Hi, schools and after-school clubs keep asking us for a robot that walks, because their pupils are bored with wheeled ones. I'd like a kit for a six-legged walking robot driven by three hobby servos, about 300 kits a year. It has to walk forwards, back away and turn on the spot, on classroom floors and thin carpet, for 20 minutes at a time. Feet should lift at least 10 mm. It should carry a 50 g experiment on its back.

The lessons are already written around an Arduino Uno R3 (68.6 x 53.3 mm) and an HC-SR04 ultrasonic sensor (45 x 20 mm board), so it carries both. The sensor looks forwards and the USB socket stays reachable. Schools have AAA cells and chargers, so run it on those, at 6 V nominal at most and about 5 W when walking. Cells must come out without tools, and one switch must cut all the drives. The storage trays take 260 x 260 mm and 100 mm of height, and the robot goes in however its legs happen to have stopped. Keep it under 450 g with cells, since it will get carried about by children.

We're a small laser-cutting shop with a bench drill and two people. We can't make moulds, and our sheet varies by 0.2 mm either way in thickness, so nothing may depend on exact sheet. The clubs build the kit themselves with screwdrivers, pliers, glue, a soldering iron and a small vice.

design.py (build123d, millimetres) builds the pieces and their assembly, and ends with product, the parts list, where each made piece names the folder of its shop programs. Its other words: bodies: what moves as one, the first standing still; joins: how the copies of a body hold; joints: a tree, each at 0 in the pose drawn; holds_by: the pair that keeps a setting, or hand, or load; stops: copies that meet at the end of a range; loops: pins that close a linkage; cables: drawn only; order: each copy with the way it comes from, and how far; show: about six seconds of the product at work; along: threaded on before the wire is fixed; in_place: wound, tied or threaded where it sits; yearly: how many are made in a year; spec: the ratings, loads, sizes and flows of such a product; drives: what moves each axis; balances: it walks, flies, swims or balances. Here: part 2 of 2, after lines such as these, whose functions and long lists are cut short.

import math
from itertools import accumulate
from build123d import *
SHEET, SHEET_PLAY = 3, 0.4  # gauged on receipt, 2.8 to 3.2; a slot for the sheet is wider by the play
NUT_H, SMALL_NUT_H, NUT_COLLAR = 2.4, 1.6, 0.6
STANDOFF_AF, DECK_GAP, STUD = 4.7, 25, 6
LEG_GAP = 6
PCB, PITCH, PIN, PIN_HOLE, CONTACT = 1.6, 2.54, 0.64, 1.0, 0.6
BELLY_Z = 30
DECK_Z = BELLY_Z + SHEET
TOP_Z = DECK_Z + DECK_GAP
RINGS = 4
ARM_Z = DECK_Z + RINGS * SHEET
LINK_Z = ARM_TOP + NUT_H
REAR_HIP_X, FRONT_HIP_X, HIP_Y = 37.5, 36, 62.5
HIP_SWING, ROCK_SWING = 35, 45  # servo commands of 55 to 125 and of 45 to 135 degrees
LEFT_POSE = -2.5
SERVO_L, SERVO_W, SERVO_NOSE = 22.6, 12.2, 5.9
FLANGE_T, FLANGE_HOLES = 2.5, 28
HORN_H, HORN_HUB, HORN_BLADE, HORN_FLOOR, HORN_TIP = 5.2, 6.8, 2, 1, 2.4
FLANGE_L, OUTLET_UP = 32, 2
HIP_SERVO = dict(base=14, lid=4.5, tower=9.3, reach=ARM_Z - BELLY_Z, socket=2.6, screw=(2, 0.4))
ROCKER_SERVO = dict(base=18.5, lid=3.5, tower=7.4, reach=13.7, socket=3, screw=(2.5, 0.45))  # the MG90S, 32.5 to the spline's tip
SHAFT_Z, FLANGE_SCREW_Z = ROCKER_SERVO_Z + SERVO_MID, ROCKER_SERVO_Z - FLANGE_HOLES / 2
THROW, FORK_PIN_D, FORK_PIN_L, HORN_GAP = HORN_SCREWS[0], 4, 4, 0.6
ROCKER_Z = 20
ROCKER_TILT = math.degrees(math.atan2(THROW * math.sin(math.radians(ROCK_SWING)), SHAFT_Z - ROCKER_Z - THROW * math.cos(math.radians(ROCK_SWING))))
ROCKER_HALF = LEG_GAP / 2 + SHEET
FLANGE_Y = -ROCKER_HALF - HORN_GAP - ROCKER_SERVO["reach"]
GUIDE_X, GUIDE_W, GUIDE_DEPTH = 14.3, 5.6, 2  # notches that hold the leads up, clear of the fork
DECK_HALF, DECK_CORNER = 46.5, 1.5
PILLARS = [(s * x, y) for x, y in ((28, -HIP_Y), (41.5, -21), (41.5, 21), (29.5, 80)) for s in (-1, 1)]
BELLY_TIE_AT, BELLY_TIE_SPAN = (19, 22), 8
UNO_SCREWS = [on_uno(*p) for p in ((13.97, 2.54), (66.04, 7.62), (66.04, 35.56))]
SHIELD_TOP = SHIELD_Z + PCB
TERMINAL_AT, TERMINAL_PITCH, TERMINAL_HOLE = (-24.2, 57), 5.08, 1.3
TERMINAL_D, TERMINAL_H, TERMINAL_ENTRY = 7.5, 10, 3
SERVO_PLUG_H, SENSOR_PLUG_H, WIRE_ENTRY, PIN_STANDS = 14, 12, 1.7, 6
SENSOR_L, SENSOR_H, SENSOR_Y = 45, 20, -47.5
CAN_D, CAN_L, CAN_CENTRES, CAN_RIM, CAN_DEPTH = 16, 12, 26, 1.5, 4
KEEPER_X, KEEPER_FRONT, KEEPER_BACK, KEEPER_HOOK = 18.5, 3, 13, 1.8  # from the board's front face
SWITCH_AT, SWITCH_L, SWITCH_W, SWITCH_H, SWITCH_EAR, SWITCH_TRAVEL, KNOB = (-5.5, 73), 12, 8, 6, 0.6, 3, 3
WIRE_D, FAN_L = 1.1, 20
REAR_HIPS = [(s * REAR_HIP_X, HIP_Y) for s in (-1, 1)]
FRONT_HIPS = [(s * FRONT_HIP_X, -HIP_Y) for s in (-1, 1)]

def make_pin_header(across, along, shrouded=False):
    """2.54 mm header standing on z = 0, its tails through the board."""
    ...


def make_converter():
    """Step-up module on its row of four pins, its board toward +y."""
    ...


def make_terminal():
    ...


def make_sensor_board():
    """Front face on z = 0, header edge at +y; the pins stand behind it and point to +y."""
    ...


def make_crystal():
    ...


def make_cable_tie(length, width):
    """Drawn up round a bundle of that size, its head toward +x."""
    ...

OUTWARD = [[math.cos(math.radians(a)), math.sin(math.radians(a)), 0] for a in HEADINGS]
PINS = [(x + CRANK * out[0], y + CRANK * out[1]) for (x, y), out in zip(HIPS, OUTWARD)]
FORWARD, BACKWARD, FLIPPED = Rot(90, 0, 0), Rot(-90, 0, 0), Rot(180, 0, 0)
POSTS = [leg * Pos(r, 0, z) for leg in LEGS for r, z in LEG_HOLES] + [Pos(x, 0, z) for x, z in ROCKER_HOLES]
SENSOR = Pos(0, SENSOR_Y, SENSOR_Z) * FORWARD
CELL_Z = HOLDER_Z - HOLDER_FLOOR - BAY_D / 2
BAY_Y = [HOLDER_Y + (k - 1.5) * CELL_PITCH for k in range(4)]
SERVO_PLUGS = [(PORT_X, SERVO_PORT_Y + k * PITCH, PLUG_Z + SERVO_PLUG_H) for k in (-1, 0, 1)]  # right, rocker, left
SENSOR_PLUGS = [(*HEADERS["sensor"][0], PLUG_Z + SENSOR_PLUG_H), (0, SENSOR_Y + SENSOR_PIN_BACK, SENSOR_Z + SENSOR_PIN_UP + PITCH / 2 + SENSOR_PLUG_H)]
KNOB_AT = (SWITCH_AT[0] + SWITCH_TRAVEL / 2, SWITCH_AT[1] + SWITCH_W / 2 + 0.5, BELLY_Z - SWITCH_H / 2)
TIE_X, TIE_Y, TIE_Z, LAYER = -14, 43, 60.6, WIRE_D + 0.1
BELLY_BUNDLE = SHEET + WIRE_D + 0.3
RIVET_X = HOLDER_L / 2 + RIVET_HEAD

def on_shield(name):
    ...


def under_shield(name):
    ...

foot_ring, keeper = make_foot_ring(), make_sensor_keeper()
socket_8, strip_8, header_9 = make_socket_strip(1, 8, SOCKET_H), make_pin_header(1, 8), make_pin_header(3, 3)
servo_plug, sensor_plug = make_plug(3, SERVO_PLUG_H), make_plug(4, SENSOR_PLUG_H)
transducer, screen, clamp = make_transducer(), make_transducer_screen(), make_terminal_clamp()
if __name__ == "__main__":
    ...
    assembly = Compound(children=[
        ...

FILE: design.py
        on_shield("power port") * strip_8,  # Eight pin strip-3
        under_shield("high") * make_pin_header(1, 10),  # Ten pin strip-1
        *[on_shield(name) * header_9 for name in ("servos", "analog port", "front port")],  # Short header
        on_shield("rear port") * make_pin_header(3, 6),  # Long header-1
        on_shield("sensor") * make_pin_header(4, 1),  # Sensor header-1
        on_shield("parallel") * make_pin_header(2, 7, shrouded=True),  # Long box header-1
        on_shield("serial") * make_pin_header(2, 3, shrouded=True),  # Short box header-1
        on_shield("converter") * make_converter(),  # Converter-1
        Pos(*TERMINAL_AT, SHIELD_TOP) * make_terminal(),  # Terminal-1
        *[Pos(*TERMINAL_AT, SHIELD_TOP) * Pos(s * TERMINAL_PITCH / 2, 0) * clamp for s in (-1, 1)],  # Terminal clamp
        SENSOR * make_sensor_board(),  # Range sensor-1
        *[SENSOR * Pos(s * CAN_CENTRES / 2, 0) * transducer for s in (-1, 1)],  # Transducer
        *[SENSOR * Pos(s * CAN_CENTRES / 2, 0, CAN_L - CAN_DEPTH) * screen for s in (-1, 1)],  # Transducer screen
        SENSOR * Pos(0, -6) * make_crystal(),  # Crystal-1
        *[Pos(s * KEEPER_X - SHEET / 2, SENSOR_Y) * Location(Plane.YZ) * keeper for s in (-1, 1)],  # Sensor keeper
        *[Pos(*at) * FLIPPED * servo_plug for at in SERVO_PLUGS],  # Servo plug
        *[Pos(*at) * FLIPPED * sensor_plug for at in SENSOR_PLUGS],  # Sensor plug
        Pos(TIE_X, TIE_Y, TIE_Z) * FORWARD * make_cable_tie(3 * WIRE_D + 0.3, 4 * LAYER + 0.2),  # Cable tie-1
        Pos(*BELLY_TIE_AT, DECK_Z - BELLY_BUNDLE / 2) * FORWARD * Rot(0, 0, -90) * make_cable_tie(BELLY_BUNDLE, BELLY_TIE_SPAN - 1.8),  # Belly tie-1
    ])


# ======== Leads

def fan_out(run):
    """How much wider than in their ribbon wires lie at that run from a plug, and the slope of it."""
    angle, widest = math.pi * min(abs(run) / FAN_L, 1), PITCH - WIRE_D
    return widest * (1 + math.cos(angle)) / 2, -math.copysign(widest * math.pi * math.sin(angle) / (2 * FAN_L), run)


def ribbon(colours, across, *route, plugs=(0, 0)):
    """Wires side by side along a route of (corner, bend radius); a third item turns the ribbon to lie along that direction before the corner.

    plugs: the height of the plug at its start and at its end, in which each wire runs on to its own pin."""
    corners = [Vector(step[0]) for step in route]
    side = Vector(across)
    stations = [(corners[0], (corners[1] - corners[0]).normalized(), side)]
    for k, step in enumerate(route[1:], 1):
        way = (corners[k] - corners[k - 1]).normalized()
        if len(step) > 2:
            lie = (Vector(step[2]) - way * way.dot(Vector(step[2]))).normalized()
            side = lie if lie.dot(side) >= 0 else -lie
        if k == len(route) - 1:
            stations.append((corners[k], way, side))
            break
        onward = (corners[k + 1] - corners[k]).normalized()
        turn, axis = way.get_angle(onward), Axis((0, 0, 0), way.cross(onward))
        start = corners[k] - way * step[1] * math.tan(math.radians(turn / 2))
        spoke = way.cross(axis.direction) * step[1]
        parts = math.ceil(turn / 46)
        for a in (turn * i / parts for i in range(parts + 1)):
            at = start - spoke + spoke.rotate(axis, a)
            if (at - stations[-1][0]).length > 0.6:
                stations.append((at, way.rotate(axis, a), side.rotate(axis, a)))
        side = side.rotate(axis, turn)
    runs = [0, *accumulate((b[0] - a[0]).length for a, b in zip(stations, stations[1:]))]
    fans = [max([(0, 0), *(fan_out(run - end) for end, plug in zip((0, runs[-1]), plugs) if plug)]) for run in runs]
    wires = []
    for i, colour in enumerate(colours):
        place = i - (len(colours) - 1) / 2
        points = [(at + side * place * (WIRE_D + wider), (way + side * place * slope).normalized()) for (at, way, side), (wider, slope) in zip(stations, fans)]
        if plugs[0]:
            points.insert(0, (points[0][0] - points[0][1] * (plugs[0] - PIN_STANDS), points[0][1]))
        if plugs[1]:
            points.append((points[-1][0] + points[-1][1] * (plugs[1] - PIN_STANDS), points[-1][1]))
        wires.append({"d": WIRE_D, "finish": f"{colour} plastic", "through": [["frame", [round(v, 2) for v in at], [round(v, 3) for v in way]] for at, way in points]})
    return wires


X, Y, Z = (1, 0, 0), (0, 1, 0), (0, 0, 1)
SERVO_LEAD = ("#6b3a26", "#d8321e", "#f58a1f")  # ground, supply, pulse
SENSOR_LEAD = ("#9a76a8", "#9a9590", "#f2f0ea", "#1c1c1c")  # ground, echo, trigger, supply
LEAD_Z = BELLY_Z - FLANGE_T - HIP_SERVO["base"] + OUTLET_UP
UNDER_TOP, UNDER_DECK = TOP_Z - 0.9, BELLY_Z - 0.6
INTO_TIE = (0.3, 0.8, -0.5)  # a ribbon that lies so comes out of its bend flat
ROCKER_OUTLET_Y = FLANGE_Y - FLANGE_T - ROCKER_SERVO["base"] + OUTLET_UP


def above(at, height):
    return (at[0], at[1], at[2] + height)


def in_tie(y, layer):
    """On the line through the tie; its four layers count from below."""
    return (TIE_X, y, TIE_Z + (layer - 1.5) * LAYER)


def down_to_hip(s, y, below):
    """Round the lower deck's edge at y, and by the corners below it to the back of a hip servo; s is the side."""
    edge = s * (DECK_HALF + 1.6)
    return [((edge, y, 47), 4, Y), ((edge, y, below[0][2]), 5, Y), *[((s * out, back, z), 4.6) for out, back, z in below],
            ((s * REAR_HIP_X, 78, LEAD_Z), 4.6), ((s * REAR_HIP_X, HIP_Y + SERVO_NOSE, LEAD_Z), 0, X)]


def terminal_entry(s, out):
    return (TERMINAL_AT[0] + s * TERMINAL_PITCH / 2, TERMINAL_AT[1] + TERMINAL_D / 2 + out, SHIELD_TOP + TERMINAL_ENTRY)


def from_rivet(bay, x):
    """From a contact rivet at the holder's left end, up under the tape, and along x under the deck's waist and through the belly tie."""
    end, y = RIVET_X + WIRE_D / 2, BAY_Y[bay]
    return [((end, y, CELL_Z), 0), ((end, y, UNDER_DECK), 3.4), ((x, y, UNDER_DECK), 3.4), ((x, BELLY_TIE_AT[1] + 8, UNDER_DECK), 12)]


def bridge(bay):
    """Bare wire between two rivets at the holder's right end, which sets neighbouring cells in series."""
    return {"d": 0.6, "finish": "tin", "through": [["frame", [-RIVET_X - 0.3, y, CELL_Z], Y] for y in BAY_Y[bay:bay + 2]]}


LUG_Y, LUG_Z = SWITCH_AT[1] - SWITCH_W / 2 - 2.5, BELLY_Z - SWITCH_H / 2
RED, BLACK = ["#d8321e"], ["#1c1c1c"]
CABLES = [
    # Right hip servo
    *ribbon(SERVO_LEAD, X, (SERVO_PLUGS[0], 0), (above(SERVO_PLUGS[0], 14), 6), (in_tie(28, 1), 5, INTO_TIE), (in_tie(54, 1), 4.6, X), ((-27, 43, 61), 5),
            ((-31.5, 36, 60.5), 5), ((-34, 31, 54.5), 5), *down_to_hip(-1, 28, [(REAR_HIP_X - 10, 30, 27.7), (REAR_HIP_X - 10, 77, 19)]), plugs=(SERVO_PLUG_H, 0)),
    # Left hip servo
    *ribbon(SERVO_LEAD, X, (SERVO_PLUGS[2], 0), (above(SERVO_PLUGS[2], 13), 6), (in_tie(35, 3), 4.6, INTO_TIE), (in_tie(50, 3), 8, X), ((-6, 61, 55), 8),
            ((1, 77, 53), 10), ((15, 78, 52.5), 12), ((29.5, 66, 54.5), 10), ((33, 45, 54.5), 6), *down_to_hip(1, 43, [(DECK_HALF, 77, 16)]),
            plugs=(SERVO_PLUG_H, 0)),
    # Rocker servo, its spare length looped through the tie
    *ribbon(SERVO_LEAD, X, (SERVO_PLUGS[1], 0), (above(SERVO_PLUGS[1], 15), 6), (in_tie(31.5, 2), 5, INTO_TIE), (in_tie(55, 2), 8, X), ((TIE_X, 61, UNDER_TOP), 8),
            ((TIE_X, 77, UNDER_TOP), 3.7), ((TIE_X, 77, 48.8), 3.7), ((TIE_X, 59, 52), 8), (in_tie(49, 0), 8), (in_tie(30, 0), 8), ((-GUIDE_X, 16, UNDER_TOP), 8, X),
            ((-GUIDE_X, ROCKER_OUTLET_Y, UNDER_TOP), 5), ((0, ROCKER_OUTLET_Y, UNDER_TOP - 0.2), 0), plugs=(SERVO_PLUG_H, 0)),
    # Range sensor
    *ribbon(SENSOR_LEAD, X, (SENSOR_PLUGS[1], 0), (above(SENSOR_PLUGS[1], 3.5), 3.45), ((0, -36.3, SENSOR_PLUGS[1][2] + 3.5), 3.45), ((0, -36.3, UNDER_TOP), 3.45),
            ((0, -26.6, UNDER_TOP), 5.2), ((GUIDE_X, -26.6, UNDER_TOP), 5.2), ((GUIDE_X, -2, UNDER_TOP), 12, X), ((9, 13.8, UNDER_TOP), 3.6, X), ((9, 17.6, 64), 5.2), ((-27, 15, 63), 7),
            ((-22, 22, 82), 8), (above(SENSOR_PLUGS[0], 16), 8), (SENSOR_PLUGS[0], 0, X), plugs=(SENSOR_PLUG_H, SENSOR_PLUG_H)),
    # Supply: cells to switch, switch to terminal, and the return
    bridge(0), bridge(2),
    *ribbon(RED, Y, *from_rivet(3, BELLY_TIE_AT[0] + 0.7), ((BELLY_TIE_AT[0], 39, 25), 8), ((SWITCH_AT[0], 50, 24), 12), ((SWITCH_AT[0], LUG_Y, LUG_Z), 0)),
    *ribbon(RED, X, ((SWITCH_AT[0] + 4, LUG_Y, LUG_Z), 0), ((SWITCH_AT[0] + 4, 60, LUG_Z), 4), ((8, 60, LUG_Z), 4), ((8, 86, LUG_Z), 4.5), ((-1, 84, 39), 10),
            ((-12, 81.5, 50), 8), (terminal_entry(1, 8), 6), (terminal_entry(1, -3), 0)),
    *ribbon(BLACK, Y, *from_rivet(0, BELLY_TIE_AT[0] - 0.7), ((9.5, 55, UNDER_DECK), 20),
            ((9.5, 85, LUG_Z), 4), ((-1, 82, 41), 10), ((-13, 79.5, 52), 8), (terminal_entry(-1, 9), 6), (terminal_entry(-1, -3), 0)),
]


# ======== Bodies and order of assembly

def copies(piece, numbers):
    return [f"{piece}-{n}" for n in numbers]


def first(piece, count, after=0):
    return copies(piece, range(after + 1, after + count + 1))


def put(names, way=None, travel=30):
    return {"put": names, "from": list(way), "travel": travel} if way else {"put": names}


def against(way):
    return [-v for v in way]


DECK_NUTS = len(PILLARS + FRONT_HIPS + UNO_SCREWS)  # the link pins' upper and lower nuts follow these


def leg_copies(k):
    """All that swings with corner leg k."""
    return [*copies("Leg plate", (2 * k + 1, 2 * k + 2)), *first("Standoff", 4, 4 * k), *first("Screw", 4, 4 * k), *first("Screw", 4, len(POSTS) + 4 * k),
            f"Arm-{k + 1}", f"Leg packing-{k + 1}", f"Link pin-{k + 1}", *copies("Lock nut", (DECK_NUTS + k + 1, DECK_NUTS + len(PINS) + k + 1))]


def horn_copies(k):
    return [f"Hip servo shaft-{k + 1}", f"Hip horn-{k + 1}", f"Shaft screw-{k + 1}", *first("Horn screw", 2, 2 * k), *first("Small lock nut", 2, 2 * k)]


def hub_copies(k):
    """The rings under front arm k, from the top."""
    return [*reversed(first("Spacer ring", RINGS - 1, k * (RINGS - 1))), f"Foot ring-{k + 1}"]


def horn_steps(k):
    return [put([f"Hip horn-{k + 1}"], against(Z)),
            *[step for n in (2 * k + 1, 2 * k + 2) for step in (put([f"Horn screw-{n}"], Z), put([f"Small lock nut-{n}"], against(Z)))]]


def hub_steps(k):
    """The rings are bonded on a waxed mandrel; screw, sleeve and washer then go with the leg."""
    return [*[put([ring], against(Z)) for ring in hub_copies(k)], put([f"Pivot screw-{k + 1}"], Z, 40),
            put([f"Pivot sleeve-{k + 1}"], against(Z)), put([f"Pivot washer-{k + 1}"], against(Z))]


def leg_steps(k):
    """The claw slides straight onto the arm until the slots' ends meet, and is bonded there."""
    side = [-OUTWARD[k][1], OUTWARD[k][0], 0]
    return [{"group": f"claw {k + 1}", "steps": [
                put([f"Leg plate-{2 * k + 1}"]), put(first("Standoff", 4, 4 * k), side), put(first("Screw", 4, 4 * k), against(side)),
                put([f"Leg plate-{2 * k + 2}"], side), put(first("Screw", 4, len(POSTS) + 4 * k), side)]},
            {"group": f"leg {k + 1}", "steps": [
                put([f"Arm-{k + 1}"]), put([f"@claw {k + 1}"], OUTWARD[k]), {"put": [f"Leg packing-{k + 1}"], "in_place": "poured"},
                *(hub_steps if k % 2 else horn_steps)(k // 2)]}]


def link_steps(k):
    return [{"group": f"link {k + 1}", "steps": [put([f"Link-{k + 1}"]), put(first("Link pin", 2, 2 * k), Z), put(first("Lock nut", 2, DECK_NUTS + 2 * k), against(Z))]},
            put([f"@link {k + 1}"], Z), put(first("Lock nut", 2, DECK_NUTS + len(PINS) + 2 * k), against(Z), 8)]


def hip_joints(k, hand):
    reach = [-HIP_SWING - LEFT_POSE * k, HIP_SWING - LEFT_POSE * k]
    return [{"name": f"{hand} hip", "type": "hinge", "on": "frame", "moves": f"{hand} rear leg", "at": [*REAR_HIPS[k], ARM_Z], "axis": Z, "range": reach},
            {"name": f"{hand} front hip", "type": "hinge", "on": "frame", "moves": f"{hand} front leg", "at": [*FRONT_HIPS[k], ARM_Z], "axis": Z},
            {"name": f"{hand} link pin", "type": "hinge", "on": f"{hand} rear leg", "moves": f"{hand} link", "at": [*PINS[2 * k], LINK_Z], "axis": Z}]


def gait(right, left, rock):
    """Rock over, then swing both sides. A positive rock lifts the right side; a positive swing takes the right feet forward and the left feet back."""
    return [{"move": {"rocker": rock}, "seconds": 0.45}, {"move": {"right hip": right, "left hip": left - LEFT_POSE}, "seconds": 0.5}]


def thread(d, pitch, start, end, male=False):
    return {"male": male, "d": d, "pitch": pitch, "from": [0, 0, start], "to": [0, 0, end]}


def shaft_thread(servo):
    top = servo["reach"] - HORN_H + servo["socket"]
    return [thread(*servo["screw"], top, top - 5)]


def cut(folder, material="acrylic", finish="#f7ee0a plastic"):
    return {"folder": folder, "material": material, "finish": finish}


def unit(name, finish, material, grams, **more):
    return {"bought": name, "finish": finish, "material": material, "grams": grams, **more}


def steel(name):
    return {"bought": name, "finish": "stainless steel"}


def connector(name, grams):
    return unit(name, "black plastic", "PA6", grams)


SG90 = "SG90 micro servo 4.8-6 V, plastic gears, 0.16 N m"
MG90 = "MG90S micro servo 4.8-6 V, metal gears, 0.18 N m"
UNO = "Arduino Uno R3 controller board 5 V"
HC_SR04 = "HC-SR04 ultrasonic range sensor module 5 V 15 mA"
HOLDER = "ABS battery holder 4 x AAA with spring clips and leads"
SWITCH = "slide switch 6 V 3 A"
TERMINAL = "screw terminal 2-pole 5.08, 10 A"
CONTROLLER_PARTS = ["Controller-1", "USB socket-1", "Power jack-1", "Processor-1", "Six way socket-1", *first("Eight way socket", 2), "Ten way socket-1"]
STRIPS = ["Six pin strip-1", *first("Eight pin strip", 2), "Ten pin strip-1"]
SHIELD_PARTS = [*first("Short header", 3), "Long header-1", "Sensor header-1", "Long box header-1", "Short box header-1", "Eight pin strip-3", "Converter-1", "Terminal-1",
                *first("Terminal clamp", 2)]
SENSOR_PARTS = [*first("Transducer", 2), "Crystal-1"]
STRIDE = 23

product = {
    "name": "Three-servo hexapod walking robot kit",
    "yearly": 300,
    "pieces": {
        "Lower deck": cut("lower_deck"), "Top deck": cut("top_deck"), "Arm": cut("arm", "PETG"), "Leg plate": cut("leg_plate"),
        "Rocker plate": cut("rocker_plate"), "Link": cut("link"), "Spacer ring": cut("spacer_ring"),
        "Foot ring": cut("foot_ring"), "Sensor keeper": cut("sensor_keeper"),
        "Pivot block": cut("pivot_block", "acetal (POM)", "black plastic"), "Servo plate": cut("servo_plate", "acetal (POM)", "black plastic"),
        "Leg packing": unit("black gap-filling epoxy resin adhesive, 0.4 ml", "black plastic", "epoxy resin", 0.45),
        "Holder tape": unit("black insulating tape, self-adhesive", "black plastic", "PVC", 0.2),
        "Shield board": {"folder": "shield_board", "material": "FR4", "finish": "#14284f plastic"},
        "Pillar": unit("hexagon standoff M3x25, male-female", "brass", "brass C360", 3.9, threads=[thread(3, 0.5, 0, -STUD, male=True), thread(3, 0.5, DECK_GAP, DECK_GAP - STUD - 1)]),
        "Standoff": unit("hexagon standoff M3x6, female", "brass", "brass C360", 0.6, threads=[thread(3, 0.5, 0, LEG_GAP)]),
        "Screw": steel("ISO7045 M3x5"),  # four turns in brass; longer ones would meet inside the standoff
        "Deck screw": steel("ISO7045 M3x6"), "Link pin": steel("ISO7045 M3x12"), "Board screw": steel("ISO7045 M3x12"),
        "Pivot screw": steel("ISO7045 M3x25"), "Rocker dowel": steel("ISO2338 4x12"),
        "Shaft screw": steel("ISO7045 M2x5"), "Crank screw": steel("ISO7380 M2.5x5"), "Pin screw": steel("ISO7045 M2x5"),  # with a nylon locking patch
        "Horn screw": steel("ISO7045 M2x8"), "Small screw": steel("ISO7045 M2x8"), "Servo screw": steel("ISO7045 M2x12"), "Holder screw": steel("ISO7045 M2x10"),
        "Block screw": steel("TAPPING 2.2x9.5"), "Small lock nut": steel("ISO10511 M2"),
        "Pivot sleeve": unit("round spacer 3.1 x 4 x 16", "brass", "brass C360", 0.6),
        "Pivot washer": unit("small washer ISO 7092 M3, 3.2 x 6 x 0.5", "stainless steel", "stainless steel 304", 0.08),
        "Shim": unit("shim washer DIN 988 4 x 8 x 0.3", "stainless steel", "stainless steel 304", 0.09),
        "Fork pin": unit("round standoff M2, 4 x 4, female", "brass", "brass C360", 0.3, threads=[thread(2, 0.4, 0, FORK_PIN_L)]),
        "Lock nut": unit("self-locking nylon nut M3", "white plastic", "PA6", 0.06, threads=[thread(3, 0.5, 0, NUT_H)]),
        "Board spacer": unit("nylon spacer 3.2 x 5.5 x 3", "white plastic", "PA6", 0.06),
        "Hip servo": unit(SG90, "#2b2f9e plastic", "PC", 8.7),
        "Hip servo shaft": unit(SG90, "white plastic", "acetal (POM)", 0.3, threads=shaft_thread(HIP_SERVO)),
        "Hip horn": unit("single-arm servo horn, 20-tooth spline", "white plastic", "PA6", 0.3),
        "Rocker servo": unit(MG90, "#2a2630 plastic", "PC", 12.2),
        "Rocker servo shaft": unit(MG90, "brass", "brass C360", 1.2, threads=shaft_thread(ROCKER_SERVO)),
        "Rocker horn": unit("single-arm servo horn, 20-tooth spline, for an M2.5 screw", "black plastic", "PA6", 0.3),
        "Switch": unit(SWITCH, "#2a2a2a plastic", "PA6", 1.5), "Switch knob": unit(SWITCH, "black plastic", "PA6", 0.1),
        "Cell holder": unit(HOLDER, "black plastic", "ABS", 9),
        "Contact spring": unit(HOLDER, "nickel", "spring steel", 0.2), "Contact stud": unit(HOLDER, "nickel", "brass C260", 0.1),
        "Cell": {"bought": "CELL AAA", "finish": "#3a3a3c paint", "grams": 11.5},  # NiMH only
        "Fuse": unit("resettable battery strap fuse 15 V, 1.9 A hold, 3.9 A trip", "nickel", "stainless steel 304", 0.2),
        "Controller": unit(UNO, "#123a66 paint", "FR4", 15), "USB socket": unit(UNO, "nickel", "steel DC01", 3.5),
        # Sockets, headers and plugs are plated brass contacts in a nylon body, and carry the current from board to board
        "Power jack": connector(UNO, 1.5), "Processor": connector(UNO, 3),
        "Six way socket": connector(UNO, 0.4), "Eight way socket": connector(UNO, 0.5), "Ten way socket": connector(UNO, 0.6),
        "Six pin strip": connector("pin header 1 x 6, 2.54", 0.4), "Eight pin strip": connector("pin header 1 x 8, 2.54", 0.5),
        "Ten pin strip": connector("pin header 1 x 10, 2.54", 0.6), "Short header": connector("pin header 3 x 3, 2.54", 0.5),
        "Long header": connector("pin header 3 x 6, 2.54", 1), "Sensor header": connector("pin header 1 x 4, 2.54", 0.2),
        "Long box header": connector("box header 2 x 7, 2.54", 1.6), "Short box header": connector("box header 2 x 3, 2.54", 0.9),
        "Converter": unit("adjustable step-up converter module, set to 7.8 V, 0.2 A", "#1d3560 paint", "FR4", 1),
        "Terminal": unit(TERMINAL, "#3f86c8 plastic", "PA6", 0.6), "Terminal clamp": unit(TERMINAL, "nickel", "brass C360", 0.6),
        "Range sensor": unit(HC_SR04, "#1d3560 paint", "FR4", 4),
        "Transducer": unit(HC_SR04, "aluminium", "aluminium 6061-T6", 1.7), "Transducer screen": unit(HC_SR04, "#262624 paint", "stainless steel 304", 0.3),
        "Crystal": unit(HC_SR04, "nickel", "steel DC01", 0.5),
        "Servo plug": connector("servo plug 3-way, 2.54", 0.5), "Sensor plug": connector("jumper plug 4-way, 2.54", 0.6),
        "Cable tie": connector("cable tie 2.5 mm", 0.1), "Belly tie": connector("cable tie 2.5 mm", 0.1),
    },
    "bodies": {
        "frame": ["Lower deck-1"],
        "right rear leg": leg_copies(0) + horn_copies(0), "right front leg": leg_copies(1) + hub_copies(0), "right link": ["Link-1"],
        "left rear leg": leg_copies(2) + horn_copies(1), "left front leg": leg_copies(3) + hub_copies(1), "left link": ["Link-2"],
        "rocker": [*first("Rocker plate", 2), *first("Standoff", 10, 16), *first("Screw", 10, 16), *first("Screw", 10, len(POSTS) + 16)],
        "rocker crank": ["Rocker servo shaft-1", "Rocker horn-1", "Crank screw-1", "Fork pin-1", "Pin screw-1"],
        "switch knob": ["Switch knob-1"],
    },
    "joins": [
        *[[part, "Shield board-1", "solder"] for part in STRIPS + SHIELD_PARTS],
        # Pins are gripped by the sockets' spring contacts and pull out by hand
        *[[strip, socket, "press"] for strip, socket in zip(STRIPS, CONTROLLER_PARTS[4:])],
        *[[plug, "Short header-1", "press"] for plug in first("Servo plug", 3)],
        ["Sensor plug-1", "Sensor header-1", "press"], ["Sensor plug-2", "Range sensor-1", "press"],
        *[[part, "Controller-1", "solder"] for part in CONTROLLER_PARTS[1:]],
        *[[part, "Range sensor-1", "solder"] for part in SENSOR_PARTS],
        *[[f"Transducer screen-{n}", f"Transducer-{n}", "crimp"] for n in (1, 2)],
        *[[name, "Cell holder-1", "stake"] for name in first("Contact spring", 4) + first("Contact stud", 4)],
        *[[name, "Cell holder-1", "snap"] for name in first("Cell", 4)],
        ["Fuse-1", "Contact stud-2", "solder"], ["Fuse-1", "Contact spring-3", "solder"],
        ["Holder tape-1", "Cell holder-1", "glue"], ["Rocker dowel-1", "Pivot block-1", "press"],
        # The epoxy bonds each lap, and the rings of each front hub to their arm
        *[[f"Leg packing-{n}", f"Arm-{n}", "glue"] for n in range(1, 5)],
        *[[f"Leg plate-{n}", f"{piece}-{(n + 1) // 2}", "glue"] for n in range(1, 9) for piece in ("Arm", "Leg packing")],
        *[[upper, lower, "glue"] for k in range(2) for upper, lower in zip([f"Arm-{2 * k + 2}", *hub_copies(k)], hub_copies(k))],
    ],
    "joints": [
        *hip_joints(0, "right"), *hip_joints(1, "left"),
        {"name": "rocker", "type": "hinge", "on": "frame", "moves": "rocker crank", "at": [0, FLANGE_Y, SHAFT_Z], "axis": Y, "range": [-ROCK_SWING, ROCK_SWING]},
        # Follows the crank through the fork, 8.3 degrees each way
        {"name": "rocker pivot", "type": "hinge", "on": "frame", "moves": "rocker", "at": [0, 0, ROCKER_Z], "axis": Y},
        {"name": "power", "type": "slide", "on": "frame", "moves": "switch knob", "at": KNOB_AT, "axis": against(X), "range": [0, SWITCH_TRAVEL],
         "holds_by": ["Switch knob-1", "Switch-1"]},  # the switch's own detent
    ],
    "stops": [{"joint": "power", "at": end, "between": ["Switch knob-1", "Switch-1"]} for end in (0, SWITCH_TRAVEL)],
    "loops": [*[{"between": [f"{hand} link", f"{hand} front leg"], "at": [*PINS[k], LINK_Z], "axis": Z} for hand, k in (("right", 1), ("left", 3))],
              {"between": ["rocker", "rocker crank"], "type": "slot", "at": [0, SHEET / 2 - ROCKER_HALF, SHAFT_Z - THROW], "axis": Y, "along": Z}],

    "drives": [
        {"joint": "right hip", "by": ["Hip servo-1", "Hip servo shaft-1"], "rated": 0.08, "peak": 0.16, "speed": 600},
        {"joint": "left hip", "by": ["Hip servo-2", "Hip servo shaft-2"], "rated": 0.08, "peak": 0.16, "speed": 600},
        {"joint": "rocker", "by": ["Rocker servo-1", "Rocker servo shaft-1"], "rated": 0.09, "peak": 0.18, "speed": 600},
    ],
    "balances": True,
    # Servo rail: four AAA cells, NiMH only, 4.8 V, 1 A walking and 3 A at stall; the strap fuse lies between the middle cells.
    # The red lead runs by the slide switch to the terminal and the black lead returns, both 26 AWG. The switch cuts all drives.
    # Logic rail: the shield's step-up converter holds 7.8 V on the controller's VIN pin while the cells sag; its regulator gives 5 V, 80 mA.
    # Right hip servo: pulse from A3; rocker servo: A4; left hip servo: A5. Each has its driver and potentiometer inside, and one three-wire lead, 1 A at stall.
    # Range sensor: logic rail, 15 mA; trigger from D9, echo to D8, by the four-wire jumper of 200 mm.
    # The servos' own leads are 250 long; with their plugs, the right one's route takes 216, the left one's 240 and the rocker's 231.
    "cables": CABLES,
    "order": [
        *[step for k in range(4) for step in leg_steps(k)],
        {"group": "pivot", "steps": [put(["Pivot block-1"]), put(["Rocker dowel-1"], Y), put(["Shim-1"], against(Y)), put(["Shim-2"], Y)]},
        {"group": "rocker", "steps": [
            put(["Rocker plate-1"]), put(first("Standoff", 10, 16), Y), put(first("Screw", 10, 16), against(Y)),
            put(["@pivot"], Y), put(["Rocker plate-2"], Y), put(first("Screw", 10, len(POSTS) + 16), Y)]},
        {"group": "crank", "steps": [put(["Rocker horn-1"]), put(["Pin screw-1"], against(Y)), put(["Fork pin-1"], Y)]},
        {"group": "rocker drive", "steps": [
            put(["Rocker servo-1", "Rocker servo shaft-1"]), put(["Servo plate-1"], Y), put(["Servo screw-5"], against(Y)), put(["Small lock nut-15"], Y),
            put(["@crank"], Y), put(["Crank screw-1"], Y)]},
        {"group": "holder", "steps": [
            put(["Cell holder-1", *first("Contact spring", 4), *first("Contact stud", 4)]), put(["Fuse-1"], X), put(["Holder tape-1"], X),
            put(first("Holder screw", 2), against(Z)), put(first("Small lock nut", 2, 12), Z)]},
        {"group": "shield", "steps": [put(["Shield board-1"]), put(SHIELD_PARTS, Z), put(STRIPS, against(Z))]},
        put(["Lower deck-1"]),
        put(["Hip servo-1", "Hip servo shaft-1"], against(Z)), put(["Hip servo-2", "Hip servo shaft-2"], against(Z)),
        put(first("Servo screw", 4), Z), put(first("Small lock nut", 4, 4), against(Z)),
        put(["Switch-1", "Switch knob-1"], against(Z)), put(first("Small screw", 2), Z), put(first("Small lock nut", 2, 8), against(Z)),
        put(first("Pillar", 8), Z), put(first("Lock nut", 8), against(Z)),
        put(first("Board spacer", 3), Z), put(CONTROLLER_PARTS, Z, 40), put(first("Board screw", 3), Z, 40), put(first("Lock nut", 3, 10), against(Z)),
        put(["@rocker"], Z, 70), put(first("Block screw", 2), against(Z)), put(["@rocker drive"], Z, 40), put(first("Block screw", 2, 2), against(Z)),
        put(["@holder"], against(Z)), put(first("Small lock nut", 2, 10), Z), {"put": ["Belly tie-1"], "in_place": "tied"},
        put(["@shield"], Z), put(["Range sensor-1", *SENSOR_PARTS, *first("Transducer screen", 2)], Z, 40), put(first("Sensor keeper", 2), Z),
        # Each rear leg is pushed onto its centred spline; its shaft screw follows through the arm
        put(["@leg 1"], Z, 70), put(["@leg 3"], Z, 70), put(first("Shaft screw", 2), Z),
        put(["@leg 2"], Z, 70), put(["@leg 4"], Z, 70), put(first("Lock nut", 2, 8), against(Z)),
        *link_steps(0), *link_steps(1),
        *[put([plug], Z) for plug in first("Servo plug", 3)], put(first("Sensor plug", 2), Z), {"put": ["Cable tie-1"], "in_place": "tied"},
        put(["Top deck-1"], Z), put(first("Deck screw", 8), Z),
        *[put([name], against(Z)) for name in first("Cell", 4)],
    ],
    "show": [*(gait(STRIDE, STRIDE, ROCK_SWING) + gait(-STRIDE, -STRIDE, -ROCK_SWING)) * 2,
             *gait(-STRIDE, STRIDE, ROCK_SWING), *gait(STRIDE, -STRIDE, -ROCK_SWING), {"move": {"rocker": 0, "right hip": 0, "left hip": 0}, "seconds": 0.6}],
    "spec": {"grams": 415, "volts": 4.8, "watts": 5,
             "work": [{"drive": "rocker", "by": "motor", "out": "rocker pivot", "travel": round(2 * ROCKER_TILT, 1), "newtons": 280, "rated": 90},
                      *[{"drive": f"{hand} hip", "by": "motor", "out": f"{hand} front hip", "travel": 2 * HIP_SWING, "newtons": 50, "rated": 160} for hand in ("right", "left")]]},
}
